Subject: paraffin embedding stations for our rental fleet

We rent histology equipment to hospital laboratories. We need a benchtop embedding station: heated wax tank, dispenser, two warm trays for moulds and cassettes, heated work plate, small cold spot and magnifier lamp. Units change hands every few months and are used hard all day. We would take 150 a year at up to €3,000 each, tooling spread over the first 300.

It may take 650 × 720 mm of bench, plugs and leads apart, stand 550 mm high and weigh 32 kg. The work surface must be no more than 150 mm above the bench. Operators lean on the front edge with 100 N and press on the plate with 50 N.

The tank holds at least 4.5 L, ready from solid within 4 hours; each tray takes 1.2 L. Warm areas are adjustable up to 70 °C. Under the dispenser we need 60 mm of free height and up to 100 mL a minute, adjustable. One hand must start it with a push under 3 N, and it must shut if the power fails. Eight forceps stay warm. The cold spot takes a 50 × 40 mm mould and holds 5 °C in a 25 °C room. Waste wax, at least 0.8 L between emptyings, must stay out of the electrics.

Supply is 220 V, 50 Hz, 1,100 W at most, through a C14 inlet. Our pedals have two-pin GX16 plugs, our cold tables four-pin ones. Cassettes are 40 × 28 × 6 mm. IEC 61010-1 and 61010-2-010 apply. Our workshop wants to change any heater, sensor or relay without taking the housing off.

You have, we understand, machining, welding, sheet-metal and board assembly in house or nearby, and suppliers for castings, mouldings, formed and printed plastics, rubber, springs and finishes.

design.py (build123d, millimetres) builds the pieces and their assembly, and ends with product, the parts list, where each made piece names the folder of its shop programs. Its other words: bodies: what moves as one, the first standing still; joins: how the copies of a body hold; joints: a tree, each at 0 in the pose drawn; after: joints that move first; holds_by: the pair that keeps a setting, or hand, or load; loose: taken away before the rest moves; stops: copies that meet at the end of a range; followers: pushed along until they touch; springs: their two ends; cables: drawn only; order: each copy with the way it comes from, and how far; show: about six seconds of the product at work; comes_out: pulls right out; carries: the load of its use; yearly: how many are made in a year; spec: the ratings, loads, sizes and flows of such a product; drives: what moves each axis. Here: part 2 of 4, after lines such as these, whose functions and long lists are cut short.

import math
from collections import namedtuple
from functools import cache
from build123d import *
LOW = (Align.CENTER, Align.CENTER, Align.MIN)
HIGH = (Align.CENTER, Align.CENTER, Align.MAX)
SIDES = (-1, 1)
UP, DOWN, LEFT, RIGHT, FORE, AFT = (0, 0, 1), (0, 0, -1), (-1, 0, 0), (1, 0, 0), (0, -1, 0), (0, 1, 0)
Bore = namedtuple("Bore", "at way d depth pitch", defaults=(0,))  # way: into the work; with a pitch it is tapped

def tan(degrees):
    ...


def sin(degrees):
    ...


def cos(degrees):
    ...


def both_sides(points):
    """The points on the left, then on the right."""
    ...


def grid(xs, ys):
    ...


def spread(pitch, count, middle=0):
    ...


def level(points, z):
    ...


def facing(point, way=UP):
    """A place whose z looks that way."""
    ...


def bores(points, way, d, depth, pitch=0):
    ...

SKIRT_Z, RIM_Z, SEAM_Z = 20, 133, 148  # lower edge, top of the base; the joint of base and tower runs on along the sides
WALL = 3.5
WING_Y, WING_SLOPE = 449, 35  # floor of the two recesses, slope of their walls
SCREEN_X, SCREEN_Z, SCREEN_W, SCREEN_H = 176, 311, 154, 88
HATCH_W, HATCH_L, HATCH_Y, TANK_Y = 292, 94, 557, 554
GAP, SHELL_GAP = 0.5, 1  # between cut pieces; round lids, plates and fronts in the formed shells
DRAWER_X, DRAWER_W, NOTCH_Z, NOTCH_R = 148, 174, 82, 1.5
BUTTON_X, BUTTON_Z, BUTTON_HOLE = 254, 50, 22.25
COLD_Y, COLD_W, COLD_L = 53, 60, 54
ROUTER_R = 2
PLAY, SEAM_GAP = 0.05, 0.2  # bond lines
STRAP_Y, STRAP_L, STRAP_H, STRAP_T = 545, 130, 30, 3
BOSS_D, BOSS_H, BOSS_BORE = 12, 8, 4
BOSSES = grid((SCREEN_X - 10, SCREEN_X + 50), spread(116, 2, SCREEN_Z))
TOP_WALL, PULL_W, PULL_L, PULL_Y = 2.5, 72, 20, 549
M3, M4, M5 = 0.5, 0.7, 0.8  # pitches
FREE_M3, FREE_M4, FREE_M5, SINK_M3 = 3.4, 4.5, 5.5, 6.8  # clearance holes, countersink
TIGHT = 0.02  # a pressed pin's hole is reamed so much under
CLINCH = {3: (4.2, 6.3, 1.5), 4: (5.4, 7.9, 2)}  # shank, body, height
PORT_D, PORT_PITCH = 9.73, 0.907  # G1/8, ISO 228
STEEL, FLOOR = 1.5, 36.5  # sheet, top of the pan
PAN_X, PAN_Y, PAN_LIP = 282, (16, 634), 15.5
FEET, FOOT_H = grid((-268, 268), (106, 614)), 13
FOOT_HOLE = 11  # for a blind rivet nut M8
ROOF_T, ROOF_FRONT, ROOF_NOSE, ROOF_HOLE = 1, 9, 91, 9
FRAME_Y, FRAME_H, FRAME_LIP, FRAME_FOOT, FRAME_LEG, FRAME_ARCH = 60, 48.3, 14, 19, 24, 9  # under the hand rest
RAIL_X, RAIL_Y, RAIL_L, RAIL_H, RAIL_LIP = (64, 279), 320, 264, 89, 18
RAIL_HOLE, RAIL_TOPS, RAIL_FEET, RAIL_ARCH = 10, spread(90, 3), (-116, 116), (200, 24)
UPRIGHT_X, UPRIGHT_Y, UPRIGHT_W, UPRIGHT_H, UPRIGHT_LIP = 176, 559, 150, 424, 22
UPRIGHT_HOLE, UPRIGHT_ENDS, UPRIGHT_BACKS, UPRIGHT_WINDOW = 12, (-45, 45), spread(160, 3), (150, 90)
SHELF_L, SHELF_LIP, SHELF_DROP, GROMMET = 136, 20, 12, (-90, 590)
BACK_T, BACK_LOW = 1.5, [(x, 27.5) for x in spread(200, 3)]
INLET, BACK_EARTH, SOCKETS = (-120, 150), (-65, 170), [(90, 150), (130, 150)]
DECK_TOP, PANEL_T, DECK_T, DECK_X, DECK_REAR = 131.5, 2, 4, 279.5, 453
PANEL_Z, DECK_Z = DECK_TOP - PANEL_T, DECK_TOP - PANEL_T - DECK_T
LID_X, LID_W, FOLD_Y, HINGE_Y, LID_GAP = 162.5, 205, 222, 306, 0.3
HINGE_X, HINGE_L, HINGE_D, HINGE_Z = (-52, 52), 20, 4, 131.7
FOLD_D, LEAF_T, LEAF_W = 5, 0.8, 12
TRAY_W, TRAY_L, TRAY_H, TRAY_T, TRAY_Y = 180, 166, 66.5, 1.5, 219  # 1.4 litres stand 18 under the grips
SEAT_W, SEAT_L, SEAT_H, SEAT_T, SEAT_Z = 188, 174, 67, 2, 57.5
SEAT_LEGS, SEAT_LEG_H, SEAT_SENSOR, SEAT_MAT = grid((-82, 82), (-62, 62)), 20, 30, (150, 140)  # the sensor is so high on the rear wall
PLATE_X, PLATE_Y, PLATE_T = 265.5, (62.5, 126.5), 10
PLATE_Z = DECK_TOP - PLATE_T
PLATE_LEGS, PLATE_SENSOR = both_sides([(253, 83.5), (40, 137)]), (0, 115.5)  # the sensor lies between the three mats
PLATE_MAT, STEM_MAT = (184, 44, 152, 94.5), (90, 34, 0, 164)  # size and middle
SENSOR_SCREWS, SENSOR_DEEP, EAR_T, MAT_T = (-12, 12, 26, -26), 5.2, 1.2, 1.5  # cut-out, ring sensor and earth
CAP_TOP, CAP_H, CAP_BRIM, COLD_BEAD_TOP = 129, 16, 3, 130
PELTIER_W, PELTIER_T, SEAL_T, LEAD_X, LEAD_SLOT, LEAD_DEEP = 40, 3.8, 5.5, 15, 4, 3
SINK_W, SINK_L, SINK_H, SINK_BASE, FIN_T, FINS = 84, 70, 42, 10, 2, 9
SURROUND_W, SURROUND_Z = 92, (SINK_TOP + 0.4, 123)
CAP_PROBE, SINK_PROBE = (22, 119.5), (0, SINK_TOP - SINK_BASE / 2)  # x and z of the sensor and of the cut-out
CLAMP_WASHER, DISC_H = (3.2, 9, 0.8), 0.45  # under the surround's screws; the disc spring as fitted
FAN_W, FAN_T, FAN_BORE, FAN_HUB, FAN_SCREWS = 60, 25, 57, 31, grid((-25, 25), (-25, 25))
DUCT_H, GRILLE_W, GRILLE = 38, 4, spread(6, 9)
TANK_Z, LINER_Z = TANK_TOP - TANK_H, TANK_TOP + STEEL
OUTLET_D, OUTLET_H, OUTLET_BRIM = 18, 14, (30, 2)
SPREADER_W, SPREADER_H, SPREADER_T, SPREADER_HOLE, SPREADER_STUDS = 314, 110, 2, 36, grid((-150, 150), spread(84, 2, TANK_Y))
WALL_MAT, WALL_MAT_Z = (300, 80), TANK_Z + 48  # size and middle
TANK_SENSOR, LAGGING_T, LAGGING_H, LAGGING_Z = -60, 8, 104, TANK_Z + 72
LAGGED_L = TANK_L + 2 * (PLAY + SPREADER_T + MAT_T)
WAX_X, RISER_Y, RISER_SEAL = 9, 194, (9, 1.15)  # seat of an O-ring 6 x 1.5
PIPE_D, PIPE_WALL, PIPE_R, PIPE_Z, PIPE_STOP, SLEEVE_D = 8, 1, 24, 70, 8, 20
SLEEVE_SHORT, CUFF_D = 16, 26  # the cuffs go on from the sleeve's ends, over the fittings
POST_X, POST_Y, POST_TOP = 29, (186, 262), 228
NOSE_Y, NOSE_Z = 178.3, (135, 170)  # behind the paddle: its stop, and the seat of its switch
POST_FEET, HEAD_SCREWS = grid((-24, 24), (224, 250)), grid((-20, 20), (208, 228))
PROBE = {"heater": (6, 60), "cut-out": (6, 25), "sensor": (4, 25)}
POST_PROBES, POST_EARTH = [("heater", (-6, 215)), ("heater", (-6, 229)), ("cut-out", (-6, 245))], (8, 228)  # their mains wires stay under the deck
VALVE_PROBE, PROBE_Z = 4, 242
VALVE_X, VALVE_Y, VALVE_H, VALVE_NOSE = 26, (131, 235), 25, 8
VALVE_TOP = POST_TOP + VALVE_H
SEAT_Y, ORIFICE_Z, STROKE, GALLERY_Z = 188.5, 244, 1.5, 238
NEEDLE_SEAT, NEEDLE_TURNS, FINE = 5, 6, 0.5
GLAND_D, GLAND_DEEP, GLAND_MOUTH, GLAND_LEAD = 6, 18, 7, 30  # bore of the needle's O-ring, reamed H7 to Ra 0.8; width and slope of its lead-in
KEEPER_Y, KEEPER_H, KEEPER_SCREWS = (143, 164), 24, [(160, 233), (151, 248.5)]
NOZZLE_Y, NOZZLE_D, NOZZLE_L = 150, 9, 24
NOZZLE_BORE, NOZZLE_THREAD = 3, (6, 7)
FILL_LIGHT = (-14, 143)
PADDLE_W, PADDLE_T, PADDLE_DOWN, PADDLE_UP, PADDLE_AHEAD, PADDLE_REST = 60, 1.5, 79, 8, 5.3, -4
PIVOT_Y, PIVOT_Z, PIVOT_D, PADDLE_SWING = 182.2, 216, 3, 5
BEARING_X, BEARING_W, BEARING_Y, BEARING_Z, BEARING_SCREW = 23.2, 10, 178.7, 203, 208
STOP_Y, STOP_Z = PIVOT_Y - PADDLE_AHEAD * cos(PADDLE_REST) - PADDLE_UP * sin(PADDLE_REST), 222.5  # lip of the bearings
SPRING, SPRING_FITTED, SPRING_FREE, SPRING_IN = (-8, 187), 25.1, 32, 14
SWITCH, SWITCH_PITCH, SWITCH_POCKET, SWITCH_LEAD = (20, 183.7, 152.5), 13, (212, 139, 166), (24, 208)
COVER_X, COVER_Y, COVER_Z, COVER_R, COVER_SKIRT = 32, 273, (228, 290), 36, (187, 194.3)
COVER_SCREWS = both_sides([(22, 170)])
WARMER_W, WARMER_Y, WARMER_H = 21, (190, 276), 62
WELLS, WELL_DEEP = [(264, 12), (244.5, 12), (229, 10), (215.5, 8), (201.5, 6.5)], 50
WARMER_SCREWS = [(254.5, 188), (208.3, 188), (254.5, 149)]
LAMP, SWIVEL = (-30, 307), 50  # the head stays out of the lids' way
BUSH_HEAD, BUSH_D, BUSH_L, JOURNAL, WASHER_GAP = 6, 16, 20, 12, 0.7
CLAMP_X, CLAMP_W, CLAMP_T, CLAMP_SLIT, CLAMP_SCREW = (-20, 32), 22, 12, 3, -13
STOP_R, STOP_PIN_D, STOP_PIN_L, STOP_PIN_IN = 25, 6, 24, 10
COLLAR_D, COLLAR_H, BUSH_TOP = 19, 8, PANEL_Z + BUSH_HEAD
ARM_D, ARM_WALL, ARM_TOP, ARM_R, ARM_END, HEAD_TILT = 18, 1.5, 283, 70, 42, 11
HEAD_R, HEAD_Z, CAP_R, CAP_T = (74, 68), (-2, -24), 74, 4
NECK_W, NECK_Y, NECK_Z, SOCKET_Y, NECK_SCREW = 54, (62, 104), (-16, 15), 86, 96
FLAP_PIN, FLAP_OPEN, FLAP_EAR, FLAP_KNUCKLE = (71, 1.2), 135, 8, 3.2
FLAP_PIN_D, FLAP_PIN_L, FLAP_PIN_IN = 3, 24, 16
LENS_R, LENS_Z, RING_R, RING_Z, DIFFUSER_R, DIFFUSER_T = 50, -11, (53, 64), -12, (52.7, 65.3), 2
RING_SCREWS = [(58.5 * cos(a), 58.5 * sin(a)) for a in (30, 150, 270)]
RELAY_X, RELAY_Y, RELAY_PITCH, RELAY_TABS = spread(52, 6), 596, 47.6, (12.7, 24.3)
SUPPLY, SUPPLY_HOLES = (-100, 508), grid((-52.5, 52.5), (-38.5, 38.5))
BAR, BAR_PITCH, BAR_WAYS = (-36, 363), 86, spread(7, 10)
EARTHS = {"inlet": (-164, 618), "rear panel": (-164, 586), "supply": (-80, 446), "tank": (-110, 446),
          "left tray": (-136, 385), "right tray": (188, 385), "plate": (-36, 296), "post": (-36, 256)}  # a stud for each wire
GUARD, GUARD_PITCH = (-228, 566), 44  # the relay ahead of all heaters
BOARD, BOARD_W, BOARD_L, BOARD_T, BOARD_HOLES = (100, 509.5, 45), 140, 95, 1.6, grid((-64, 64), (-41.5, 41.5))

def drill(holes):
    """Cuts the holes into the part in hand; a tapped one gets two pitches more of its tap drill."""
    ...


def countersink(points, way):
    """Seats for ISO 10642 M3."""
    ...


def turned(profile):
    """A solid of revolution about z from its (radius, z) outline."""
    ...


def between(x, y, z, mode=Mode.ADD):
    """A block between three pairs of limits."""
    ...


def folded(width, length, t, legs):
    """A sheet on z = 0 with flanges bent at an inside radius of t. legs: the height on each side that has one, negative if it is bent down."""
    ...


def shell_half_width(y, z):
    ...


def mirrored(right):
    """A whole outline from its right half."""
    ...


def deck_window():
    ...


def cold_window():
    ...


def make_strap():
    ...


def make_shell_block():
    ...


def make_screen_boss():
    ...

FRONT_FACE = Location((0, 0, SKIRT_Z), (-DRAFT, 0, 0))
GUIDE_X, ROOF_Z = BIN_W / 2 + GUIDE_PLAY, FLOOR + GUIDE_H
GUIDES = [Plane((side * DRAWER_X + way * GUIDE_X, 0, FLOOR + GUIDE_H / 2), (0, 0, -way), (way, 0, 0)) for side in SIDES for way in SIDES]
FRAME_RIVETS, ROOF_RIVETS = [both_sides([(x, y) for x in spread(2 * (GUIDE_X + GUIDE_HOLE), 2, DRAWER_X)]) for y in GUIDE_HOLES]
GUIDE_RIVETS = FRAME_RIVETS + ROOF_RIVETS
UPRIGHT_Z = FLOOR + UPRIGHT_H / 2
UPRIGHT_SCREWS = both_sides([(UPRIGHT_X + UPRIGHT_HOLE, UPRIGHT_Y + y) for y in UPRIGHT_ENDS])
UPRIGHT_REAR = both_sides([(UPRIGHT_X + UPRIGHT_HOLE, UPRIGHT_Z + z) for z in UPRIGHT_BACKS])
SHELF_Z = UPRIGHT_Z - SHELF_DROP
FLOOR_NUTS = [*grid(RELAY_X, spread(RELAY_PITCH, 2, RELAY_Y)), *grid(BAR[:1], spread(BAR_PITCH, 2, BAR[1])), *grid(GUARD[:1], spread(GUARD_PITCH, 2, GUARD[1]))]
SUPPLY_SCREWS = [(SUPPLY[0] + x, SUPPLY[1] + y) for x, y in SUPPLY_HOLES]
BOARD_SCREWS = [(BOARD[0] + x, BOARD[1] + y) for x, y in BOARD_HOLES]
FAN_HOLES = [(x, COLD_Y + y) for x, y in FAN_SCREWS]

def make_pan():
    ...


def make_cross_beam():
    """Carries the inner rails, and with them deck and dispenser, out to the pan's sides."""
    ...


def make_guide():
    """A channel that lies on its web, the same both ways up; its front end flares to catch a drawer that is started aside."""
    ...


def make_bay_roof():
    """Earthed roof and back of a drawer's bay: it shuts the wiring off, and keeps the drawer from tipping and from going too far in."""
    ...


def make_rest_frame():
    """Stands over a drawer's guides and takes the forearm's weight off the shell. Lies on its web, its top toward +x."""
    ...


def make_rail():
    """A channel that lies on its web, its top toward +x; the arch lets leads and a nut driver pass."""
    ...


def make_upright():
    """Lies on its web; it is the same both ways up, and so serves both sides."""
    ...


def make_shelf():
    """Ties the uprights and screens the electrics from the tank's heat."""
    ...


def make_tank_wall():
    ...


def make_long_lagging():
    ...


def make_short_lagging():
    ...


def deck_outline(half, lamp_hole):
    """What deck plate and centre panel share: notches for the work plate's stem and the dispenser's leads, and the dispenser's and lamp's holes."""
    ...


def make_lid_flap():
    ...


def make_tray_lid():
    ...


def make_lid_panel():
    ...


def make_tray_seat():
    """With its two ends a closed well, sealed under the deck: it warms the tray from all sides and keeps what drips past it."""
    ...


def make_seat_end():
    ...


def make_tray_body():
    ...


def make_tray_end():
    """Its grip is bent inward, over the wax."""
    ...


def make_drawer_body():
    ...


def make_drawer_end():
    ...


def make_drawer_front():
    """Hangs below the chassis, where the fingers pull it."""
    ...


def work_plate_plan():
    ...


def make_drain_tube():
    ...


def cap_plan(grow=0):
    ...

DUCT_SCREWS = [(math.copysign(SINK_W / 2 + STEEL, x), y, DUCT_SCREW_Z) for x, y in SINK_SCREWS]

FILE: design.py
def make_fan_duct():
    """Shuts the fins at the rear: the fan draws room air in behind the apron, through the sink, and blows it out through the floor."""
    with BuildPart() as duct:
        with Locations((0, COLD_Y + STEEL / 2)):
            add(folded(SINK_W + 2 * STEEL, SINK_L + STEEL, STEEL, dict.fromkeys((LEFT, RIGHT, AFT), DUCT_H)))
        drill([Bore((0, COLD_Y, 0), UP, FAN_BORE, STEEL), *bores(level(FAN_HOLES, 0), UP, CLINCH[4][0], STEEL)])
        drill([Bore((x, y, z - FLOOR - FAN_T), LEFT if x > 0 else RIGHT, FREE_M3, STEEL) for x, y, z in DUCT_SCREWS])
    return duct.part


# ======================================== Dispenser
SWITCH_SCREWS = [(SWITCH[0], SWITCH[1], SWITCH[2] + z) for z in spread(SWITCH_PITCH, 2)]
POST_BORES = [
    Bore((WAX_X, RISER_Y, DECK_TOP), UP, PORT_D, 8, PORT_PITCH), Bore((WAX_X, RISER_Y, DECK_TOP), UP, 5, 52),
    Bore((WAX_X, RISER_Y, POST_TOP), DOWN, 5, 50), Bore((WAX_X, RISER_Y, POST_TOP), DOWN, *RISER_SEAL),
    *bores(level(POST_FEET, DECK_TOP), UP, 4, 9, M4), *bores(level(HEAD_SCREWS, POST_TOP), DOWN, 4, 12, M4),
    *[Bore((*at, DECK_TOP), UP, *PROBE[name]) for name, at in POST_PROBES], Bore((*POST_EARTH, DECK_TOP), UP, 3, SENSOR_DEEP, M3), Bore((*SWITCH_LEAD, DECK_TOP), UP, 5, 10),
    Bore((SPRING[0], POST_Y[0], SPRING[1]), AFT, 6.8, SPRING_IN), *bores(both_sides([(BEARING_X, POST_Y[0], BEARING_SCREW)]), AFT, 3, 7, M3),
    *bores([(x, POST_Y[1], z) for x, z in COVER_SCREWS], FORE, 3, 7, M3), *bores(SWITCH_SCREWS, LEFT, 3, 5.5, M3),
    *[Bore((side * POST_X, y, z), (-side, 0, 0), 3, 10, M3) for side in SIDES for y, z in WARMER_SCREWS]]


def make_post():
    """Carries and warms the valve and the forceps blocks, and leads the wax up."""
    rear, low, high = SWITCH_POCKET
    with BuildPart() as post:
        between((-POST_X, POST_X), POST_Y, (DECK_TOP, POST_TOP))
        between((-POST_X, POST_X), (NOSE_Y, POST_Y[0]), NOSE_Z)
        with BuildSketch(Plane.YZ.offset(SWITCH[0])):
            with Locations((POST_Y[0], (low + high) / 2)):
                RectangleRounded(2 * (rear - POST_Y[0]), high - low, 3)
        extrude(amount=POST_X - SWITCH[0], mode=Mode.SUBTRACT)
        drill(POST_BORES)
    return post.part


CHAMBER_D, CHAMBER_Z, SEAT_D = 15, ORIFICE_Z - 1, 5
NEEDLE_TAP = Bore((VALVE_X, NOZZLE_Y, GALLERY_Z), LEFT, 8, 7, FINE)
GLAND_PILOT, GLAND_START = Bore(NEEDLE_TAP.at, LEFT, GLAND_D - 0.2, VALVE_X - NEEDLE_SEAT), NEEDLE_TAP.depth + 2 * FINE
VALVE_BORES = [
    *bores(level(HEAD_SCREWS, VALVE_TOP), DOWN, FREE_M4, VALVE_H), Bore((*FILL_LIGHT, VALVE_TOP), DOWN, 6, VALVE_H),
    Bore((WAX_X, SEAT_Y, VALVE_TOP), DOWN, 16, 7, 1), Bore((WAX_X, SEAT_Y, ORIFICE_Z), DOWN, 2.5, ORIFICE_Z - GALLERY_Z),
    Bore((WAX_X, RISER_Y, POST_TOP), UP, 3, CHAMBER_Z - POST_TOP),
    Bore((WAX_X, VALVE_Y[0], GALLERY_Z), AFT, 6, 8, 1), Bore((WAX_X, VALVE_Y[0], GALLERY_Z), AFT, 5, 58),
    NEEDLE_TAP, GLAND_PILOT, Bore((NEEDLE_SEAT, NOZZLE_Y, GALLERY_Z), LEFT, 3, 6),
    Bore((0, NOZZLE_Y, POST_TOP), UP, NOZZLE_THREAD[0], NOZZLE_THREAD[1] + 0.8, FINE), Bore((0, NOZZLE_Y, POST_TOP), UP, NOZZLE_BORE, GALLERY_Z - POST_TOP),
    *bores([(VALVE_X, y, z) for y, z in KEEPER_SCREWS], LEFT, 3, 6, M3), Bore((VALVE_PROBE, VALVE_Y[1], PROBE_Z), FORE, *PROBE["sensor"])]


def valve_plan():
    return mirrored([(VALVE_X - VALVE_NOSE, VALVE_Y[0]), (VALVE_X, VALVE_Y[0] + VALVE_NOSE), (VALVE_X, VALVE_Y[1])])


def make_valve_block():
    """Wax rises into the chamber, falls through the seat into the gallery, and passes the needle to the nozzle."""
    with BuildPart() as block:
        with BuildSketch(Plane.XY.offset(POST_TOP)):
            Polygon(*valve_plan(), align=None)
        extrude(amount=VALVE_H)
        with BuildSketch(Plane((WAX_X, SEAT_Y, CHAMBER_Z))):
            Circle(CHAMBER_D / 2)
            Circle(SEAT_D / 2, mode=Mode.SUBTRACT)
        extrude(amount=ORIFICE_Z - CHAMBER_Z, mode=Mode.SUBTRACT)
        drill([*VALVE_BORES, Bore(NEEDLE_TAP.at, LEFT, GLAND_D, GLAND_DEEP)])
        with Locations(facing((VALVE_X - GLAND_START, NOZZLE_Y, GALLERY_Z), LEFT)):
            Cone(GLAND_MOUTH / 2, GLAND_D / 2, (GLAND_MOUTH - GLAND_D) / 2 / tan(GLAND_LEAD), align=LOW, mode=Mode.SUBTRACT)
    return block.part


NOZZLE_PROFILE = [(2.5, -NOZZLE_L), (NOZZLE_D / 2, 3 - NOZZLE_L), (NOZZLE_D / 2, 0), (2.6, 0), (2.6, 1), (3, 1), (3, NOZZLE_THREAD[1] - 0.4), (2.6, NOZZLE_THREAD[1])]


def make_nozzle():
    """Brass, so that its tip stays as hot as the block."""
    return turned([(NOZZLE_BORE / 2, -NOZZLE_L), *NOZZLE_PROFILE, (NOZZLE_BORE / 2, NOZZLE_THREAD[1])])


NEEDLE_GROOVE, NEEDLE_THREAD, NEEDLE_NECK, NEEDLE_KNOB = (2.25, 6.8, 8.3), (8, 14.5, 18), (2.5, 27.5), (7, 36.5)  # for an O-ring 4.5 x 1
NEEDLE_PROFILE = [(0.75, -2.1), (2, 1.4), (2, 5.4), (2.95, 5.8), (2.95, NEEDLE_THREAD[1]), (3.6, NEEDLE_THREAD[1]), (4, NEEDLE_THREAD[1] + 0.4), (4, NEEDLE_NECK[1]),
                  (NEEDLE_KNOB[0], NEEDLE_NECK[1]), (NEEDLE_KNOB[0], NEEDLE_KNOB[1])]


def make_needle():
    """z = 0 is the circle that meets the seat; the knob is knurled."""
    with BuildPart() as needle:
        add(turned([(0, NEEDLE_PROFILE[0][1]), *NEEDLE_PROFILE, (0, NEEDLE_KNOB[1])]))
        for r, start, end in (NEEDLE_GROOVE, (NEEDLE_NECK[0], NEEDLE_THREAD[2], NEEDLE_NECK[1])):
            add(turned([(r, start), (5, start), (5, end), (r, end)]), mode=Mode.SUBTRACT)
    return needle.part


def make_needle_keeper():
    """A fork round the needle's neck; the thread's shoulder stops on it while the seal is still well inside its bore."""
    with BuildPart() as keeper:
        with BuildSketch():
            with Locations((sum(KEEPER_Y) / 2, POST_TOP + VALVE_H / 2)):
                RectangleRounded(KEEPER_Y[1] - KEEPER_Y[0], KEEPER_H, 1)
            SlotCenterPoint((KEEPER_Y[0], GALLERY_Z), (NOZZLE_Y, GALLERY_Z), 2 * NEEDLE_NECK[0] + 0.4, mode=Mode.SUBTRACT)
        extrude(amount=STEEL)
        drill(bores(level(KEEPER_SCREWS, 0), UP, FREE_M3, STEEL))
    return keeper.part


PADDLE_EAR = 3
PADDLE_BORES = [Bore((side * PADDLE_W / 2, 0, PADDLE_AHEAD + PADDLE_T), (-side, 0, 0), PIVOT_D - TIGHT, PADDLE_T) for side in SIDES]


def make_paddle():
    """Lies on its face, the pivot over the origin, its foot toward +y."""
    half, neck, pivot = PADDLE_W / 2, PADDLE_W / 2 - 2 * PADDLE_T, PADDLE_AHEAD + PADDLE_T
    with BuildPart() as paddle:
        add(folded(PADDLE_W, 2 * PADDLE_EAR, PADDLE_T, dict.fromkeys((LEFT, RIGHT), pivot + PADDLE_EAR)))
        fillet(paddle.edges().group_by(Axis.Z)[-1].filter_by(Axis.X), PADDLE_EAR - 0.5)
        with BuildSketch() as plate:
            relief, inner = PADDLE_EAR + PADDLE_T, neck - PADDLE_T / 2
            Polygon(*mirrored([(inner, -PADDLE_UP), (inner, -PADDLE_EAR), (neck, -PADDLE_EAR), (neck, PADDLE_EAR), (inner, PADDLE_EAR), (inner, relief), (half, relief), (half, PADDLE_DOWN)]), align=None)
            fillet(plate.vertices().group_by(Axis.Y)[-1], 2)
        extrude(amount=PADDLE_T)
        drill(PADDLE_BORES)
    return paddle.part


def bearing_profile():
    return [(POST_Y[0], BEARING_Z), (POST_Y[0], POST_TOP), (STOP_Y, POST_TOP), (STOP_Y, STOP_Z), (BEARING_Y, STOP_Z - 1.5), (BEARING_Y, BEARING_Z)]


BEARING_BORES = [Bore((BEARING_W / 2, PIVOT_Y, PIVOT_Z), LEFT, PIVOT_D + 0.1, BEARING_W), Bore((0, BEARING_Y, BEARING_SCREW), AFT, FREE_M3, POST_Y[0] - BEARING_Y)]


def make_paddle_bearing():
    """Its lip is the paddle's rest."""
    with BuildPart() as bearing:
        with BuildSketch(Plane.YZ):
            Polygon(*bearing_profile(), align=None)
        extrude(amount=BEARING_W / 2, both=True)
        drill(BEARING_BORES)
        countersink([BEARING_BORES[1].at], AFT)
    return bearing.part


SPRING_D, SPRING_WIRE = 6, 0.5


def make_paddle_spring():
    with BuildPart() as spring:
        Cylinder(SPRING_D / 2, SPRING_FITTED, align=LOW)
        Hole(SPRING_D / 2 - SPRING_WIRE)
    return spring.part


def cover_form(wall, edge):
    with BuildPart() as form:
        with BuildSketch(Plane.XY.offset(DECK_TOP + GAP)):
            with Locations((0, NOZZLE_Y)):
                Circle(COVER_X - wall)
                Rectangle(2 * (COVER_X - wall), COVER_Y - wall - NOZZLE_Y, align=(Align.CENTER, Align.MIN))
        extrude(amount=COVER_Z[1] - wall - DECK_TOP - GAP)
        fillet(form.edges().filter_by(Axis.X).group_by(Axis.Z)[-1], COVER_R - wall)
        fillet([e for e in form.edges() if e.bounding_box().min.Z > COVER_Z[1] - COVER_R - 1 and e.geom_type == GeomType.CIRCLE], edge)
    return form.part


def make_dispenser_cover():
    with BuildPart() as cover:
        add(cover_form(0, 3))
        add(cover_form(TOP_WALL, 0.5), mode=Mode.SUBTRACT)
        between((-COVER_X, COVER_X), (0, COVER_SKIRT[0]), (DECK_TOP, COVER_Z[0]), Mode.SUBTRACT)
        for side in SIDES:
            between((side * (POST_X - 0.3), side * COVER_X), (0, COVER_Y), (DECK_TOP, COVER_SKIRT[1]), Mode.SUBTRACT)
        with Locations(*[facing((x, POST_Y[1], z), AFT) for x, z in COVER_SCREWS]):
            Cylinder(3.5, COVER_Y - POST_Y[1] - 1, align=LOW)
        drill(bores([(x, COVER_Y, z) for x, z in COVER_SCREWS], FORE, FREE_M3, COVER_Y - POST_Y[1]))
        with BuildSketch(Plane.YZ):  # passes down over the needle's neck
            SlotCenterPoint((NOZZLE_Y, COVER_Z[0]), (NOZZLE_Y, GALLERY_Z), 2 * NEEDLE_NECK[0] + 0.6)
        extrude(amount=COVER_X, mode=Mode.SUBTRACT)
    return cover.part


WARMER_BORES = [*[Bore((0, y, DECK_TOP + WARMER_H), DOWN, d, WELL_DEEP) for y, d in WELLS], *bores([(WARMER_W / 2, y, z) for y, z in WARMER_SCREWS], LEFT, FREE_M3, WARMER_W)]


def make_forceps_block():
    with BuildPart() as block:
        between(spread(WARMER_W, 2), WARMER_Y, (DECK_TOP, DECK_TOP + WARMER_H))
        drill(WARMER_BORES)
    return block.part


# ======================================== Lamp
BUSH_RELIEF = (7.2, -BUSH_HEAD - 2, -BUSH_HEAD)


def make_lamp_bush():
    r, (relief, low, high) = JOURNAL / 2, BUSH_RELIEF
    return turned([(r + 0.3, 0), (COLLAR_D / 2, 0), (COLLAR_D / 2, high), (relief, high), (relief, low), (BUSH_D / 2, low), (BUSH_D / 2, 0.6 - BUSH_L), (BUSH_D / 2 - 0.6, -BUSH_L), (r, -BUSH_L), (r, -0.3)])


SPINDLE_BORE, SPINDLE_END, SPIGOT_L = 5, -34, 25
JOURNAL_R, SPIGOT_R = JOURNAL / 2 - 0.015, ARM_D / 2 - ARM_WALL - 0.1


def make_lamp_spindle():
    top = COLLAR_H + SPIGOT_L
    return turned([(SPINDLE_BORE / 2, SPINDLE_END), (JOURNAL_R - 0.6, SPINDLE_END), (JOURNAL_R, SPINDLE_END + 0.6), (JOURNAL_R, 0), (COLLAR_D / 2, 0), (COLLAR_D / 2, COLLAR_H),
                   (SPIGOT_R, COLLAR_H), (SPIGOT_R, top - 1), (SPIGOT_R - 1, top), (SPINDLE_BORE / 2, top)])


CLAMP_BORES = [Bore((0, 0, CLAMP_T), DOWN, JOURNAL, CLAMP_T), Bore((STOP_R, 0, CLAMP_T), DOWN, STOP_PIN_D - TIGHT, CLAMP_T),
               Bore((CLAMP_SCREW, CLAMP_W / 2, CLAMP_T / 2), FORE, FREE_M5, CLAMP_W / 2), Bore((CLAMP_SCREW, -CLAMP_W / 2, CLAMP_T / 2), AFT, 5, CLAMP_W / 2, M5)]


def clamp_plan():
    with BuildSketch() as plan:
        with Locations((sum(CLAMP_X) / 2, 0)):
            Rectangle(CLAMP_X[1] - CLAMP_X[0], CLAMP_W)
        fillet(plan.vertices().group_by(Axis.X)[-1], 8)
        fillet(plan.vertices().group_by(Axis.X)[0], 2)
    return plan.sketch


def make_lamp_clamp():
    """Grips the spindle's foot: it sets the wave washer's pressure and carries the stop pin."""
    with BuildPart() as clamp:
        extrude(clamp_plan(), amount=CLAMP_T)
        drill(CLAMP_BORES)
        between((CLAMP_X[0], 0), spread(CLAMP_SLIT, 2), (0, CLAMP_T), Mode.SUBTRACT)
    return clamp.part


ARM_FOOT = Vector(*LAMP, BUSH_TOP + COLLAR_H)
ARM_LEG = ARM_R * tan(45 + HEAD_TILT / 2)
ARM_KNEE = Vector(*LAMP, ARM_TOP + ARM_LEG)
ARM_WAY = Vector(0, -cos(HEAD_TILT), -sin(HEAD_TILT))
ARM_TIP = ARM_KNEE + ARM_WAY * (ARM_LEG + ARM_END)
HEAD = Location(ARM_TIP + ARM_WAY * SOCKET_Y, (HEAD_TILT, 0, 0))
ARM_BORES = [Bore(tuple((HEAD * Pos(0, NECK_SCREW, -ARM_D / 2)).position), (0, -sin(HEAD_TILT), cos(HEAD_TILT)), 3.1, 3)]  # takes the tip of the head's screw


def make_lamp_arm():
    with BuildPart() as arm:
        with BuildLine() as path:
            FilletPolyline(ARM_FOOT, ARM_KNEE, ARM_TIP, radius=ARM_R)
        with BuildSketch(Plane(ARM_FOOT)):
            Circle(ARM_D / 2)
            Circle(ARM_D / 2 - ARM_WALL, mode=Mode.SUBTRACT)
        sweep(path=path.line)
        drill(ARM_BORES)
    return arm.part


FLAP_NOSE = 3.5
HEAD_BORES = [Bore((side * NECK_W / 2, *FLAP_PIN), (-side, 0, 0), FLAP_PIN_D, FLAP_PIN_IN) for side in SIDES]
LEAD_IN, LEAD_OUT = (0, SOCKET_Y + 1, -3), (0, RING_R[1] - 2, -8.5)


def make_lamp_head():
    (top, bottom), (pin_y, pin_z) = HEAD_Z, FLAP_PIN
    lean, face = tan(FLAP_OPEN - 90), (CAP_T / 2 - pin_z) / cos(FLAP_OPEN - 90)  # the open cover lies on the neck's slope
    with BuildPart() as head:
        add(turned([(0, top), (HEAD_R[0], top), (HEAD_R[1], bottom), (0, bottom)]))
        fillet(head.edges().sort_by(Axis.Z)[0], 1.5)
        with BuildSketch(Plane.YZ) as neck:
            Polygon((NECK_Y[0], NECK_Z[0]), (NECK_Y[1], NECK_Z[0]), (NECK_Y[1], NECK_Z[1]), (pin_y + face + (NECK_Z[1] - pin_z) * lean, NECK_Z[1]), (pin_y + face + (top - pin_z) * lean, top), (NECK_Y[0], top), align=None)
            fillet(neck.vertices().group_by(Axis.Y)[-1].sort_by(Axis.X)[0], 12)
            fillet(neck.vertices().group_by(Axis.X)[-1], 4)
            with Locations(FLAP_PIN):
                Circle(FLAP_NOSE)
        extrude(amount=NECK_W / 2, both=True)
        add(turned([(0, top), (LENS_R + 0.1, top), (LENS_R + 0.1, LENS_Z - 0.4), (LENS_R - 2, LENS_Z - 0.4), (LENS_R - 2, bottom), (0, bottom)]), mode=Mode.SUBTRACT)
        inner, outer, ledge = DIFFUSER_R[0] - 0.2, DIFFUSER_R[1] + 0.2, bottom + DIFFUSER_T
        add(turned([(inner, bottom), (inner, top - 3), (outer + 2, top - 3), (outer - 1, ledge), (outer, ledge), (outer, bottom)]), mode=Mode.SUBTRACT)
        with Locations(*level(RING_SCREWS, RING_Z)):
            Cylinder(3, top - 1 - RING_Z, align=LOW)
        drill([*bores(level(RING_SCREWS, RING_Z), UP, 1.7, 6), *HEAD_BORES, Bore((0, NECK_Y[1], 0), FORE, ARM_D + 0.3, NECK_Y[1] - SOCKET_Y),
               Bore((0, NECK_SCREW, NECK_Z[0]), UP, BOSS_BORE, -NECK_Z[0]), Bore(LEAD_IN, Vector(LEAD_OUT) - Vector(LEAD_IN), 5, math.dist(LEAD_IN, LEAD_OUT))])
    return head.part


def make_lens_cover():
    inner = NECK_W / 2 + 0.3
    with BuildPart() as cover:
        Cylinder(CAP_R, CAP_T)
        fillet(cover.edges().sort_by(Axis.Z)[-1], 1.5)
        between((-inner - FLAP_EAR, inner + FLAP_EAR), (FLAP_PIN[0] - 10, FLAP_PIN[0]), spread(CAP_T, 2))
        with Locations(facing((0, *FLAP_PIN), RIGHT)):
            Cylinder(FLAP_KNUCKLE, 2 * (inner + FLAP_EAR))
            Cylinder((FLAP_PIN_D + GAP) / 2, 2 * (inner + FLAP_EAR), mode=Mode.SUBTRACT)
        between((-inner, inner), (FLAP_PIN[0] - FLAP_NOSE - GAP, 2 * CAP_R), (-CAP_T, 2 * CAP_T), Mode.SUBTRACT)
    return cover.part


def make_diffuser():
    with BuildPart() as ring:
        Cylinder(DIFFUSER_R[1], DIFFUSER_T, align=LOW)
        Hole(DIFFUSER_R[0])
    return ring.part


# ======================================== Boards
RING_HOLES = [(x, -y) for x, y in RING_SCREWS]  # it hangs with its parts downward


def make_lamp_board():
    with BuildPart() as board:
        Cylinder(RING_R[1], BOARD_T, align=LOW)
        Hole(RING_R[0])
        drill(bores(level(RING_HOLES, 0), UP, 2.4, BOARD_T))
    return board.part


def make_controller():
    with BuildPart() as board:
        Box(BOARD_W, BOARD_L, BOARD_T, align=LOW)
        drill(bores(level(BOARD_HOLES, 0), UP, 3.2, BOARD_T))
    return board.part


# ======================================== Bought parts
HEADS = {("ISO7380", 3): (5.7, 1.65, 2), ("ISO7380", 4): (7.6, 2.2, 2.5), ("ISO7045", 3): (5.6, 2.4, 0), ("ISO4762", 4): (7, 4, 3), ("ISO4762", 5): (8.5, 5, 4),
         ("ISO10642", 3): (6.72, 1.86, 2), ("TAPPING", 2.2): (4.2, 1.8, 0), ("TAPPING", 2.9): (5.5, 2.4, 0)}  # across, high, key
SUNK = (SINK_M3 - HEADS["ISO10642", 3][0]) / 2


def hexagon(flats, z0, z1, mode=Mode.ADD):
    with BuildSketch(Plane.XY.offset(z0), mode=Mode.PRIVATE) as outline:
        RegularPolygon(flats / 2, 6, major_radius=False)
    extrude(outline.sketch, amount=z1 - z0, mode=mode)


def rod(d, z0, z1, mode=Mode.ADD):
    with Locations((0, 0, z0)):
        Cylinder(d / 2, z1 - z0, align=LOW, mode=mode)


@cache
def screw(kind, d, length):
    (head, high, key), tip = HEADS[kind, d], [(0, -length), (0.4 * d, -length), (d / 2, 0.1 * d - length)]
    crown = {"ISO10642": [(d / 2, -high), (head / 2, 0)], "ISO4762": [(d / 2, 0), (head / 2, 0), (head / 2, high)]}.get(
        kind, [(d / 2, 0), (head / 2, 0), (head / 2, 0.2 * high), (0.42 * head, 0.62 * high), (0.26 * head, high)])
    top = crown[-1][1]
    with BuildPart() as bolt:
        add(turned([*tip, *crown, (0, top)]))
        if key:
            hexagon(key, top - 0.6 * high, top, Mode.SUBTRACT)
        else:
            with Locations((0, 0, top)), PolarLocations(0, 2, angular_range=180):
                Box(0.5 * head, 0.12 * head, 0.5 * high, align=HIGH, mode=Mode.SUBTRACT)
    return bolt.part


@cache
def nut(d, flats, high):
    with BuildPart() as part:
        hexagon(flats, 0, high)
        Hole(d / 2)
    return part.part


@cache
def ring(inside, outside, z0, z1):
    with BuildPart() as part:
        rod(outside, z0, z1)
        if inside:
            rod(inside, z0, z1, Mode.SUBTRACT)
    return part.part


@cache
def clinch_nut(d):
    shank, body, high = CLINCH[d]
    return turned([(d / 2, -0.9), (shank / 2, -0.9), (shank / 2, 0), (body / 2, 0), (body / 2, high), (d / 2, high)])


def o_ring(bore, cord):
    return Torus((bore + cord) / 2, cord / 2)


def blind_rivet(grip=2 * STEEL):
    return turned([(0.8, 1.3), (2, 1.2), (3.35, 0), (1.6, 0), (1.6, -grip), (2.3, -grip), (2.3, -grip - 1.2), (1.6, -grip - 2.5), (0.8, -grip - 2.5)])


RIVET_NUT_THREAD = (-4.5, -12.5)


def rivet_nut():
    """As set; its head lies on z = 0."""
    r, (neck, end) = FOOT_HOLE / 2, RIVET_NUT_THREAD
    return turned([(4.5, 1.5), (8, 1.5), (8, 0), (r, 0), (r, -STEEL), (7.4, -STEEL), (7.4, -STEEL - 2), (r, -STEEL - 2), (r, end), (4, end), (4, neck), (4.5, neck)])


TOOTHED_D, TOOTHED_T = 7, 0.5  # captive lock washer


@cache
def lock_nut(d=3, flats=5.5, high=2.4):
    with BuildPart() as part:
        rod(flats + 1.5, 0, TOOTHED_T)
        hexagon(flats, TOOTHED_T, TOOTHED_T + high)
        Hole(d / 2)
    return part.part


@cache
def lock_screw():
    with BuildPart() as part:
        rod(TOOTHED_D, 0, TOOTHED_T)
        with Locations((0, 0, TOOTHED_T)):
            add(screw("ISO7045", 3, 6))
    return part.part


def stop_pin():
    with BuildPart() as pin:
        add(turned([(0, 0), (STOP_PIN_D / 2 - 1.2 * tan(15), 0), (STOP_PIN_D / 2, 1.2), (STOP_PIN_D / 2, STOP_PIN_L), (0, STOP_PIN_L)]))
        fillet(pin.edges().filter_by(GeomType.CIRCLE).sort_by(Axis.Z)[-1], 0.08 * STOP_PIN_D)
    return pin.part


def spring_pin():
    r = FLAP_PIN_D / 2
    with BuildPart() as pin:
        add(turned([(r - 0.6, 0), (r - 0.3, 0), (r, -0.6), (r, 0.6 - FLAP_PIN_L), (r - 0.3, -FLAP_PIN_L), (r - 0.6, -FLAP_PIN_L)]))
        between(spread(0.36, 2), (-r, 0), (-FLAP_PIN_L, 0), Mode.SUBTRACT)
    return pin.part


def weld_stud():
    return turned([(0, 0), (2.25, 0), (2.25, 1), (1.5, 1), (1.5, 10), (0, 10)])


def plug_screw():
    with BuildPart() as plug:
        rod(6, -6, 0)
        hexagon(3, -2.3, 0, Mode.SUBTRACT)
    return plug.part


def foot():
    with BuildPart() as part:
        add(turned([(0, 0), (14.4, 0), (15, 0.6), (15, 3.8), (13.8, 5), (10.8, 5), (8.1, 7), (0, 7)]))
        hexagon(14, 7, FOOT_H)
        rod(8, FOOT_H, FOOT_H + 40)
    return part.part


def plate_leg():
    with BuildPart() as leg:
        hexagon(7, 0, PLATE_Z - FLOOR)
        rod(4, PLATE_Z - FLOOR, PLATE_Z - FLOOR + 5)
        rod(4, 0, 10, Mode.SUBTRACT)
    return leg.part


def tray_leg():
    return nut(3, 5.5, SEAT_LEG_H)

def hinge_half(d, top, way):
    """The leaf toward `way` in y, its face at `top` over the pin; the rear one has the pin and the outer knuckles."""
    spans = [(-HINGE_L / 2, -4.1), (4.1, HINGE_L / 2)] if way > 0 else [(-4, 4)]
    with BuildPart() as half:
        between(spread(HINGE_L, 2), (way * (d / 2 + 0.2), way * LEAF_W), (top - LEAF_T, top))
        for span in spans:
            between(span, (0, way * (d / 2 + 0.2)), (min(top - LEAF_T, 0), max(top, 0)))
            with Locations(facing((span[0], 0, 0), RIGHT)):
                Cylinder(d / 2, span[1] - span[0], align=LOW)
        with Locations(facing((0, 0, 0), RIGHT)):
            Cylinder(d / 4 + (way < 0) * 0.04, HINGE_L, mode=Mode.ADD if way > 0 else Mode.SUBTRACT)
    return half.part


def ball_knob():
    with BuildPart() as ball:
        with Locations((0, 0, 7)):
            Sphere(8)
        split(bisect_by=Plane.XY)
        rod(4, 0, 7, Mode.SUBTRACT)
    return ball.part


MAT_BOSS = 4


def heater_mat(width, length, leads, window=None):
    """Sticks under z = 0; `leads` is where its two wires leave."""
    with BuildPart() as mat:
        Box(width, length, MAT_T, align=HIGH)
        with Locations(leads):
            Box(14, 10, MAT_BOSS, align=HIGH)
        if window:
            between(*window, (-MAT_BOSS, 0), Mode.SUBTRACT)
    return mat.part


def cut_out():
    with BuildPart() as switch:
        with BuildSketch():
            SlotOverall(32, 8)
            Circle(10)
            with Locations(*[(x, 0) for x in SENSOR_SCREWS[:2]]):
                Circle(FREE_M3 / 2, mode=Mode.SUBTRACT)
        extrude(amount=EAR_T)
        rod(15, 0, 11)
        with Locations((-6, 0, 11), (6, 0, 11)):
            Box(0.8, 6.3, 9, align=LOW)
    return switch.part


def ring_lug():
    with BuildPart() as lug:
        Cylinder(3.5, EAR_T, align=LOW)
        between((-1.5, 1.5), (-5, 0), (0, EAR_T))
        between((-2, 2), (-14, -4), (0, 4))
        Hole(1.6)
    return lug.part


def probe(name):
    return ring(0, PROBE[name][0] - PLAY, 0, PROBE[name][1] - 1)


def pipe_fitting():
    with BuildPart() as fitting:
        rod(PORT_D, -7, 0)
        hexagon(14, 0, 5)
        rod(12, 5, 10)
        hexagon(14, 10, 22)
        rod(PIPE_D - 2 * PIPE_WALL, -7, PIPE_STOP, Mode.SUBTRACT)
        rod(PIPE_D, PIPE_STOP, 22, Mode.SUBTRACT)
    return fitting.part


def pipe_cuff(z0, z1, wide_from=None):
    """The heating tape's end turns and their jacket, round a fitting; from `wide_from` up it is round the tank's outlet."""
    with BuildPart() as cuff:
        rod(CUFF_D, z0, z1)
        hexagon(14, z0, z1, Mode.SUBTRACT)
        if wide_from:
            rod(OUTLET_D, wide_from, z1, Mode.SUBTRACT)
    return cuff.part


def strainer():
    with BuildPart() as basket:
        rod(PORT_D, -6, 0)
        hexagon(13, 0, 4)
        rod(12, 4, 26)
        rod(6, -6, 24, Mode.SUBTRACT)
        with Locations((0, 0, 6)), PolarLocations(0, 3, angular_range=180):
            Box(12, 1.5, 16, align=LOW, mode=Mode.SUBTRACT)
    return basket.part


PLUNGER_D, PLUNGER_L, COIL_D = 8, 24, 22


def valve_coil():
    with BuildPart() as coil:
        rod(16, -6, 0)
        hexagon(19, 0, 3)
        rod(COIL_D, 3, 29)
        hexagon(12, 29, 32)
        rod(PLUNGER_D + 0.1, -6, ORIFICE_Z + PLUNGER_L + STROKE - VALVE_TOP, Mode.SUBTRACT)
    return coil.part


def fill_light():
    return turned([(0, -2), (3, -2), (4, -1), (4, 0), (3 - PLAY, 0), (3 - PLAY, 14), (0, 14)])


SWITCH_T, SWITCH_PIN, SWITCH_TRAVEL, SWITCH_FOOT = 5.3, (-2.5, 7.2), 2.1, -7


def switch_case():
    with BuildPart() as case:
        between(spread(18.5, 2), (-2.75, 4.2), (0, SWITCH_T))
        chamfer(case.edges().filter_by(Axis.Z), 0.4)
        between(spread(13.3, 2), (SWITCH_FOOT, 0), (0, SWITCH_T))
        drill([*bores([(x, 0, 0) for x in spread(SWITCH_PITCH, 2)], UP, 3.3, SWITCH_T), Bore((SWITCH_PIN[0], 4.2, SWITCH_T / 2), FORE, 1.8, 1 + SWITCH_TRAVEL)])
    return case.part


def switch_plunger():
    with BuildPart() as plunger:
        with Locations(facing((*SWITCH_PIN, SWITCH_T / 2), FORE)):
            Cylinder(0.85, 4, align=LOW)
        fillet(plunger.edges().group_by(Axis.Y)[-1], 0.4)
    return plunger.part


def lens():
    edge, bulge = 3.2, 4.925
    with BuildPart() as glass:
        with BuildSketch(Plane.XZ):
            with BuildLine():
                TangentArc((0, edge + bulge), (LENS_R, edge), tangent=(1, 0))
                TangentArc((0, -bulge), (LENS_R, 0), tangent=(1, 0))
                Line((LENS_R, 0), (LENS_R, edge))
                Line((0, -bulge), (0, edge + bulge))
            make_face()
        revolve(axis=Axis.Z)
    return glass.part


def peltier():
    return Box(PELTIER_W, PELTIER_W, PELTIER_T, align=LOW)


def fan_frame():
    with BuildPart() as frame:
        with BuildSketch(Plane.XY, Plane.XY.offset(FAN_T - 4)):
            RectangleRounded(FAN_W, FAN_W, 4)
        extrude(amount=4)
        rod(FAN_W - 0.4, 0, FAN_T)
        rod(FAN_BORE, 0, FAN_T, Mode.SUBTRACT)
        with Locations(*FAN_SCREWS):
            Cylinder(3.6, FAN_T, align=LOW)
        rod(FAN_HUB, 0, 3)
        with PolarLocations((FAN_BORE + FAN_HUB) / 4, 3, -90):
            Box((FAN_BORE - FAN_HUB) / 2 + 2, 3.8, 3, align=LOW)
        drill(bores(level(FAN_SCREWS, 0), UP, 4.3, FAN_T))
    return frame.part


def fan_rotor():
    low, high, tip = 3.4, FAN_T - 0.5, FAN_BORE / 2 - 0.8
    with BuildPart() as blade:
        for r, lean in ((FAN_HUB / 2 - 3, 55), (tip + 2, 45)):
            with BuildSketch(Plane((r, 0, (low + high) / 2), (0, cos(lean), sin(lean)), RIGHT)):
                Rectangle(18 / sin(lean), 1)
        loft()
        rod(2 * tip, low, high, Mode.INTERSECT)
    with BuildPart() as rotor:
        rod(FAN_HUB, low, high)
        with PolarLocations(0, 7):
            add(blade.part)
    return rotor.part


SCREEN_DEEP = 21


def screen():
    board = WALL + BOSS_H
    with BuildPart() as unit:
        with BuildSketch():
            RectangleRounded(SCREEN_W, SCREEN_H, ROUTER_R + GAP)
        extrude(amount=-WALL - 0.1)
        between(spread(165, 2), spread(100, 2), (-board, -WALL - 0.1))
        between(spread(165, 2), spread(126, 2), (-board - BOARD_T, -board))
        between(spread(120, 2), spread(70, 2), (-SCREEN_DEEP, -board))
        drill(bores([(x - SCREEN_X, z - SCREEN_Z, -board) for x, z in BOSSES], DOWN, 3.2, BOARD_T))
    return unit.part


BUTTON_TABS = 37


def button_body():
    with BuildPart() as body:
        add(turned([(0, -30), (10, -30), (10, -16), (11, -16), (11, 0), (12.5, 0), (12.5, 1.4), (11.7, 2.2), (8.6, 2.2), (8.6, -3.4), (0, -3.4)]))
        with Locations(*level([(-5.5, 0), (0, 0), (5.5, 0), (0, -5.5), (0, 5.5)], -BUTTON_TABS)):
            Box(0.5, 2.8, 7, align=LOW)
    return body.part


INLET_T, INLET_TABS, INLET_PINS, ROCKER_Y = 3, 32, [(-7, -15.5), (7, -15.5), (0, -11.5)], 14  # pins L, N and earth of IEC 60320 C14, from outside
ROCKER_TABS = grid((-4, 4), spread(7, 2, ROCKER_Y))


def inlet():
    with BuildPart() as body:
        with BuildSketch():
            RectangleRounded(31, 51.5, 2)
            SlotOverall(50, 10)
        extrude(amount=INLET_T)
        with BuildSketch():
            RectangleRounded(27.1, 47.1, 2.3)
        extrude(amount=-24)
        with BuildSketch(Plane((0, -13.5, INLET_T))):
            Polygon(*mirrored([(12.3, -8.3), (12.3, 3.3), (7.3, 8.3)]), align=None)
        extrude(amount=-16.5, mode=Mode.SUBTRACT)
        with Locations(*level(INLET_PINS, -14)):
            Box(2, 4, 15.5, align=LOW)
        with Locations(*level(INLET_PINS + ROCKER_TABS, -INLET_TABS)):
            Box(0.8, 4.8, 8, align=LOW)
        between((-9.6, 9.6), spread(13, 2, ROCKER_Y), (-6, INLET_T), Mode.SUBTRACT)
        between((-12, 12), (-3.7, 4.3), (INLET_T - 0.5, INLET_T), Mode.SUBTRACT)  # fuse drawer
        drill(bores([(x, 0, 0) for x in spread(40, 2)], UP, FREE_M3, INLET_T))
        countersink([(x, 0, INLET_T) for x in spread(40, 2)], DOWN)
    return body.part


def rocker():
    with BuildPart() as part:
        with BuildSketch(Plane.XZ):
            Polygon((-8.8, 3.2), (0, 1.8), (8.8, 3.2), (8.2, -3), (-8.2, -3), align=None)
        extrude(amount=6.3, both=True)
    return part.part


SOCKET_CUPS = 12


def socket(pins):
    with BuildPart() as body:
        add(turned([(0, -7.5), (8, -7.5), (8, -2.5), (9.5, -2.5), (9.5, 0), (8, 0), (8, 11.5), (6.6, 11.5), (6.6, 1), (0, 1)]))
        with Locations((0, 0, -SOCKET_CUPS)), PolarLocations(3.8, pins):
            Cylinder(1, 21.5, align=LOW)
    return body.part


RELAY_TOP = 17.8


def relay():
    (across, along), foot_t = RELAY_TABS, 3
    with BuildPart() as body:
        Box(45, 60, 23, align=LOW)
        for end in SIDES:
            between((-5, 5), (end * 18.8, end * 30), (foot_t, 23), Mode.SUBTRACT)
            for side in SIDES:
                between(spread(11, 2, side * across), (end * 18.3, end * 30), (15, 23), Mode.SUBTRACT)
        with Locations(*level(grid((-across, across), (-along, along)), 15)):
            Cylinder(3.5, RELAY_TOP - 15, align=LOW)
        drill(bores([(0, y, 0) for y in spread(RELAY_PITCH, 2)], UP, FREE_M4, foot_t))
    return body.part


GUARD_TABS, GUARD_TOP = {"in": (-7, 10), "out": (7, 10), "coil plus": (-7, -10), "coil minus": (7, -10)}, 36


def guard_relay():
    with BuildPart() as body:
        Box(27.5, 32, GUARD_TOP - 8, align=LOW)
        Box(12, GUARD_PITCH + 10, 3, align=LOW)
        with Locations(*level(GUARD_TABS.values(), GUARD_TOP)):
            Box(0.8, 6.3, 8, align=HIGH)
        drill(bores([(0, y, 0) for y in spread(GUARD_PITCH, 2)], UP, FREE_M4, 3))
    return body.part


LAMP_PLUG_Y = (104, 124)  # inside the arm's end, from the head's middle


def lamp_plug():
    with BuildPart() as pair:
        between(spread(7, 2), LAMP_PLUG_Y, spread(6, 2))
    return pair.part


SUPPLY_SCREWS_AT = [(56, y, 19.5) for y in spread(9.5, 7, -12.25)]  # +V, +V, -V, -V, earth, N, L


def supply():
    with BuildPart() as body:
        between((-64.5, 47.5), (-48.5, 48.5), (0, 30))
        Box(129, 97, 3, align=LOW)
        between((47.5, 62.5), (-46.25, 21.75), (0, 17))
        with Locations(*SUPPLY_SCREWS_AT):
            Cylinder(3.3, 2.5, align=HIGH)
        with Locations((-8.5, 0, 30)), GridLocations(16, 0, 6, 1):
            Box(5, 76, 1, align=HIGH, mode=Mode.SUBTRACT)
        drill(bores(level(SUPPLY_HOLES, 0), UP, 3, 3))
    return body.part


BAR_H = 14


def bar_base():
    with BuildPart() as base:
        Box(12, BAR_PITCH + 10, 3, align=LOW)
        Box(12, BAR_PITCH - 10, BAR_H - 4, align=LOW)
        between(spread(6, 2), spread(BAR_PITCH - 16, 2), (4, BAR_H), Mode.SUBTRACT)
        drill(bores([(0, y, 0) for y in spread(BAR_PITCH, 2)], UP, FREE_M4, 3))
    return base.part


def neutral_bar():
    with BuildPart() as bar:
        between(spread(6, 2), spread(BAR_PITCH - 16, 2), (4, BAR_H - 2))
        with Locations(*[(0, y, BAR_H) for y in BAR_WAYS]):
            Cylinder(2.5, 2, align=HIGH)
    return bar.part


TAG_T, TAG_L = 0.8, 18.25


def earth_tag():
    with BuildPart() as tag:
        Cylinder(4.25, TAG_T, align=LOW)
        between((-2, 2), (-8, 0), (0, TAG_T))
        with Locations(facing((0, -TAG_L, 2.5), AFT)):
            Cylinder(2.5, 11, align=LOW)
        Hole(2.15)
    return tag.part


def lead_bush():
    return turned([(2.3, -1), (4, -1), (4, 0), (3, 0), (3, DECK_T), (2.75, DECK_T), (2.75, DECK_T + PANEL_T), (2.3, DECK_T + PANEL_T)])


def grommet():
    return turned([(7.5, -2), (12.5, -2), (12.5, 0), (10, 0), (10, STEEL), (12.5, STEEL), (12.5, STEEL + 2), (7.5, STEEL + 2)])


def deck_bead():
    """Fills the joints of the work plate with deck, centre panel, post and shell, and of the shell with the deck."""
    edge, under_post = PLATE_X + SHELL_GAP, POST_Y[0] + 0.8
    with BuildPart() as bead:
        for z, high, half in ((DECK_Z, DECK_T, edge), (PANEL_Z, PANEL_T, LID_X - LID_W / 2 - GAP)):
            with BuildSketch(Plane.XY.offset(z)):
                with Locations((0, PLATE_Y[1] - ROUTER_R)):
                    Rectangle(2 * half, under_post - PLATE_Y[1] + ROUTER_R, align=(Align.CENTER, Align.MIN))
                add([deck_outline(DECK_X, BUSH_D), work_plate_plan()], mode=Mode.SUBTRACT)
            extrude(amount=high, dir=UP)
        with BuildSketch(Plane.XY.offset(PANEL_Z)):
            add(deck_window())
            add(work_plate_plan(), mode=Mode.SUBTRACT)
            with Locations((0, PLATE_Y[1])):
                Rectangle(2 * PLATE_X, DECK_REAR - PLATE_Y[1], align=(Align.CENTER, Align.MIN), mode=Mode.SUBTRACT)
        extrude(amount=PANEL_T - GAP, dir=UP)
    return bead.part


def well_bead():
    with BuildPart() as bead:
        with BuildSketch(Plane.XY.offset(SEAT_Z + SEAT_H)):
            Rectangle(SEAT_W, SEAT_L)
            Rectangle(SEAT_W - 2 * SEAT_T, SEAT_L - 2 * SEAT_T, mode=Mode.SUBTRACT)
        extrude(amount=DECK_Z - SEAT_Z - SEAT_H)
    return bead.part


def cold_bead():
    with BuildPart() as bead:
        with BuildSketch(Plane.XY.offset(SURROUND_Z[1])):
            add(cold_window())
            add(cap_plan(), mode=Mode.SUBTRACT)
        extrude(amount=COLD_BEAD_TOP - SURROUND_Z[1])
    return bead.part


# ======================================== Places
def upside_down(point):
    return Location(point, (180, 0, 0))


def upright_at(point):
    return Location(point, (90, 0, 0))


def on(points, way, part):
    return [facing(point, way) * part for point in points]


def rear(points, y):
    return [(x, y, z) for x, z in points]


def hand(x):
    return math.copysign(1, x)


UNDER = FLOOR - STEEL
LAMP_AT = Pos(*LAMP, BUSH_TOP)
CLAMP_AT = LAMP_AT * Pos(0, 0, -BUSH_L - WASHER_GAP - CLAMP_T)
FOLD_Z = PANEL_Z - FOLD_D / 2
BUTTONS = [FRONT_FACE * facing((side * BUTTON_X, 0, BUTTON_Z - SKIRT_Z), FORE) for side in SIDES]
INLET_AT = Plane((INLET[0], PAN_Y[1] + BACK_T, INLET[1]), LEFT, AFT).location
BACK_EARTH_AT = upright_at((BACK_EARTH[0], PAN_Y[1], BACK_EARTH[1]))
SWITCH_AT = Plane(SWITCH, UP, RIGHT).location
NEEDLE_AT = facing((NEEDLE_SEAT + NEEDLE_TURNS * FINE / 2, NOZZLE_Y, GALLERY_Z), RIGHT)
SPREADER_Z, POST_EARTH_AT = TANK_Z - SPREADER_T, upside_down((*POST_EARTH, DECK_TOP))
SENSORS = {"tank": upside_down((TANK_SENSOR, TANK_Y, SPREADER_Z)),
           **{zone: Plane((side * LID_X, TRAY_Y + SEAT_L / 2, SEAT_Z + SEAT_SENSOR), LEFT, AFT).location for zone, side in (("left tray", -1), ("right tray", 1))},
           "plate": upside_down((*PLATE_SENSOR, PLATE_Z))}
STUDDED = {"tank": SPREADER_T, "left tray": SEAT_T, "right tray": SEAT_T}
TANK_MAT, TANK_LEADS, TANK_WINDOW = (286, 96), (-105, 30), ((TANK_SENSOR - 33, WAX_X + SPREADER_HOLE / 2), spread(SPREADER_HOLE, 2))
SEAT_LEADS, PLATE_LEADS, STEM_LEADS = (0, SEAT_MAT[1] / 2 - 5), (7 - PLATE_MAT[0] / 2, 0), (0, 5 - STEM_MAT[1] / 2)
WALL_MATS = [Plane((0, TANK_Y + side * (LAGGED_L / 2 - MAT_T), WALL_MAT_Z), (side, 0, 0), (0, -side, 0)).location for side in SIDES]
WALL_LEADS = (0, 5 - WALL_MAT[1] / 2)
CAP_PROBE_AT, SINK_PROBE_AT = (CAP_PROBE[0], COLD_Y + COLD_L / 2, CAP_PROBE[1]), (SINK_PROBE[0], COLD_Y + SINK_L / 2, SINK_PROBE[1])
VALVE_PROBE_AT, DISC_Z = (VALVE_PROBE, VALVE_Y[1], PROBE_Z), SURROUND_Z[1] + CLAMP_WASHER[2]

if __name__ == "__main__":
    strap, block, boss, guide, frame, rail, upright = make_strap(), make_shell_block(), make_screen_boss(), make_guide(), make_rest_frame(), make_rail(), make_upright()
    tank_wall, long_lagging, short_lagging, drain = make_tank_wall(), make_long_lagging(), make_short_lagging(), make_drain_tube()
    lid_panel, tray_lid, flap, seat, tray, tray_end = make_lid_panel(), make_tray_lid(), make_lid_flap(), make_tray_seat(), make_tray_body(), make_tray_end()
    drawer, drawer_end, drawer_front, bearing, warmer = make_drawer_body(), make_drawer_end(), make_drawer_front(), make_paddle_bearing(), make_forceps_block()
    beam, roof, seat_end = make_cross_beam(), make_bay_roof(), make_seat_end()
    m3_nut, earth_nut, short_m4 = nut(3, 5.5, 2.4), lock_nut(4, 7, 3.2), screw("ISO7380", 4, 8)
    strap_x, screen_rear = shell_half_width(STRAP_Y, SEAM_Z) - WALL - PLAY, WING_Y + WALL + BOSS_H
    assembly = Compound(children=[
        Pos(0, 0, 0) * make_pan(),  # Chassis pan-1
        *on(level(FLOOR_NUTS, UNDER), DOWN, clinch_nut(4)),  # Floor nut
        *on(rear(BACK_LOW, PAN_Y[1] - STEEL), FORE, clinch_nut(4)),  # Rear nut
        *on(level(BOARD_SCREWS, UNDER), UP, ring(3, CLINCH[3][0], 0, BOARD[2] - UNDER)),  # Board standoff
        *on(level(EARTHS.values(), UNDER), UP, ring(0, 4, 0, 12)),  # Earth stud
        *[Pos(x, y, FLOOR) * earth_tag() for x, y in EARTHS.values()],  # Earth tag
        *on(level(EARTHS.values(), FLOOR + TAG_T), UP, earth_nut),  # Earth nut
        *on(level(FEET, 0), UP, foot()),  # Foot
        *on(level(FEET, UNDER), DOWN, rivet_nut()),  # Foot nut
        *[Pos(0, RAIL_Y + y, UNDER) * beam for y in RAIL_FEET],  # Cross beam
        *[place.location * guide for place in GUIDES],  # Drawer guide
        *[Pos(side * DRAWER_X, 0, ROOF_Z) * roof for side in SIDES],  # Bay roof
        *[Plane((side * DRAWER_X, FRAME_Y, ROOF_Z + ROOF_T + FRAME_H / 2), UP, FORE).location * frame for side in SIDES],  # Rest frame
        *on(level(FRAME_RIVETS, ROOF_Z + ROOF_T + STEEL), UP, blind_rivet(2 * STEEL + ROOF_T)),  # Frame rivet
        *on(level(ROOF_RIVETS, ROOF_Z + ROOF_T), UP, blind_rivet(STEEL + ROOF_T)),  # Roof rivet
        *on(level(GUIDE_RIVETS, UNDER), DOWN, blind_rivet()),  # Guide rivet
        *[Plane((side * UPRIGHT_X, UPRIGHT_Y, UPRIGHT_Z), (0, 0, -side), (side, 0, 0)).location * upright for side in SIDES],  # Upright
        *on(level(UPRIGHT_SCREWS, FLOOR + STEEL), UP, clinch_nut(4)),  # Upright foot nut
        *on(level(UPRIGHT_SCREWS, FLOOR + UPRIGHT_H - STEEL), DOWN, clinch_nut(4)),  # Upright top nut
        *on(rear(UPRIGHT_REAR, PAN_Y[1] - STEEL), FORE, clinch_nut(4)),  # Upright rear nut
        *on(level(UPRIGHT_SCREWS, UNDER), DOWN, short_m4),  # Upright screw
        Pos(0, 0, SHELF_Z) * make_shelf(),  # Shelf-1
        *[facing((side * (UPRIGHT_X + STEEL), UPRIGHT_Y + y, UPRIGHT_Z), (side, 0, 0)) * blind_rivet() for side in SIDES for y in UPRIGHT_ENDS],  # Shelf rivet
        Pos(*GROMMET, SHELF_Z) * grommet(),  # Grommet-1

        Pos(*SUPPLY, FLOOR) * supply(),  # Power supply-1
        *on(level(SUPPLY_SCREWS, UNDER), DOWN, screw("ISO7045", 3, 4)),  # Supply screw
        *[Pos(x, RELAY_Y, FLOOR) * relay() for x in RELAY_X],  # Solid state relay
        Pos(*GUARD, FLOOR) * guard_relay(),  # Guard relay-1
        Pos(*BAR, FLOOR) * bar_base(),  # Bar base-1
        Pos(*BAR, FLOOR) * neutral_bar(),  # Neutral bar-1
        *on(level(FLOOR_NUTS, FLOOR + 3), UP, short_m4),  # Floor screw
        Pos(BOARD) * make_controller(),  # Controller board-1
        *on(level(BOARD_SCREWS, BOARD[2] + BOARD_T), UP, screw("ISO7045", 3, 6)),  # Board screw

        Pos(0, COLD_Y, FLOOR) * fan_frame(),  # Fan frame-1
        Pos(0, COLD_Y, FLOOR) * fan_rotor(),  # Fan rotor-1
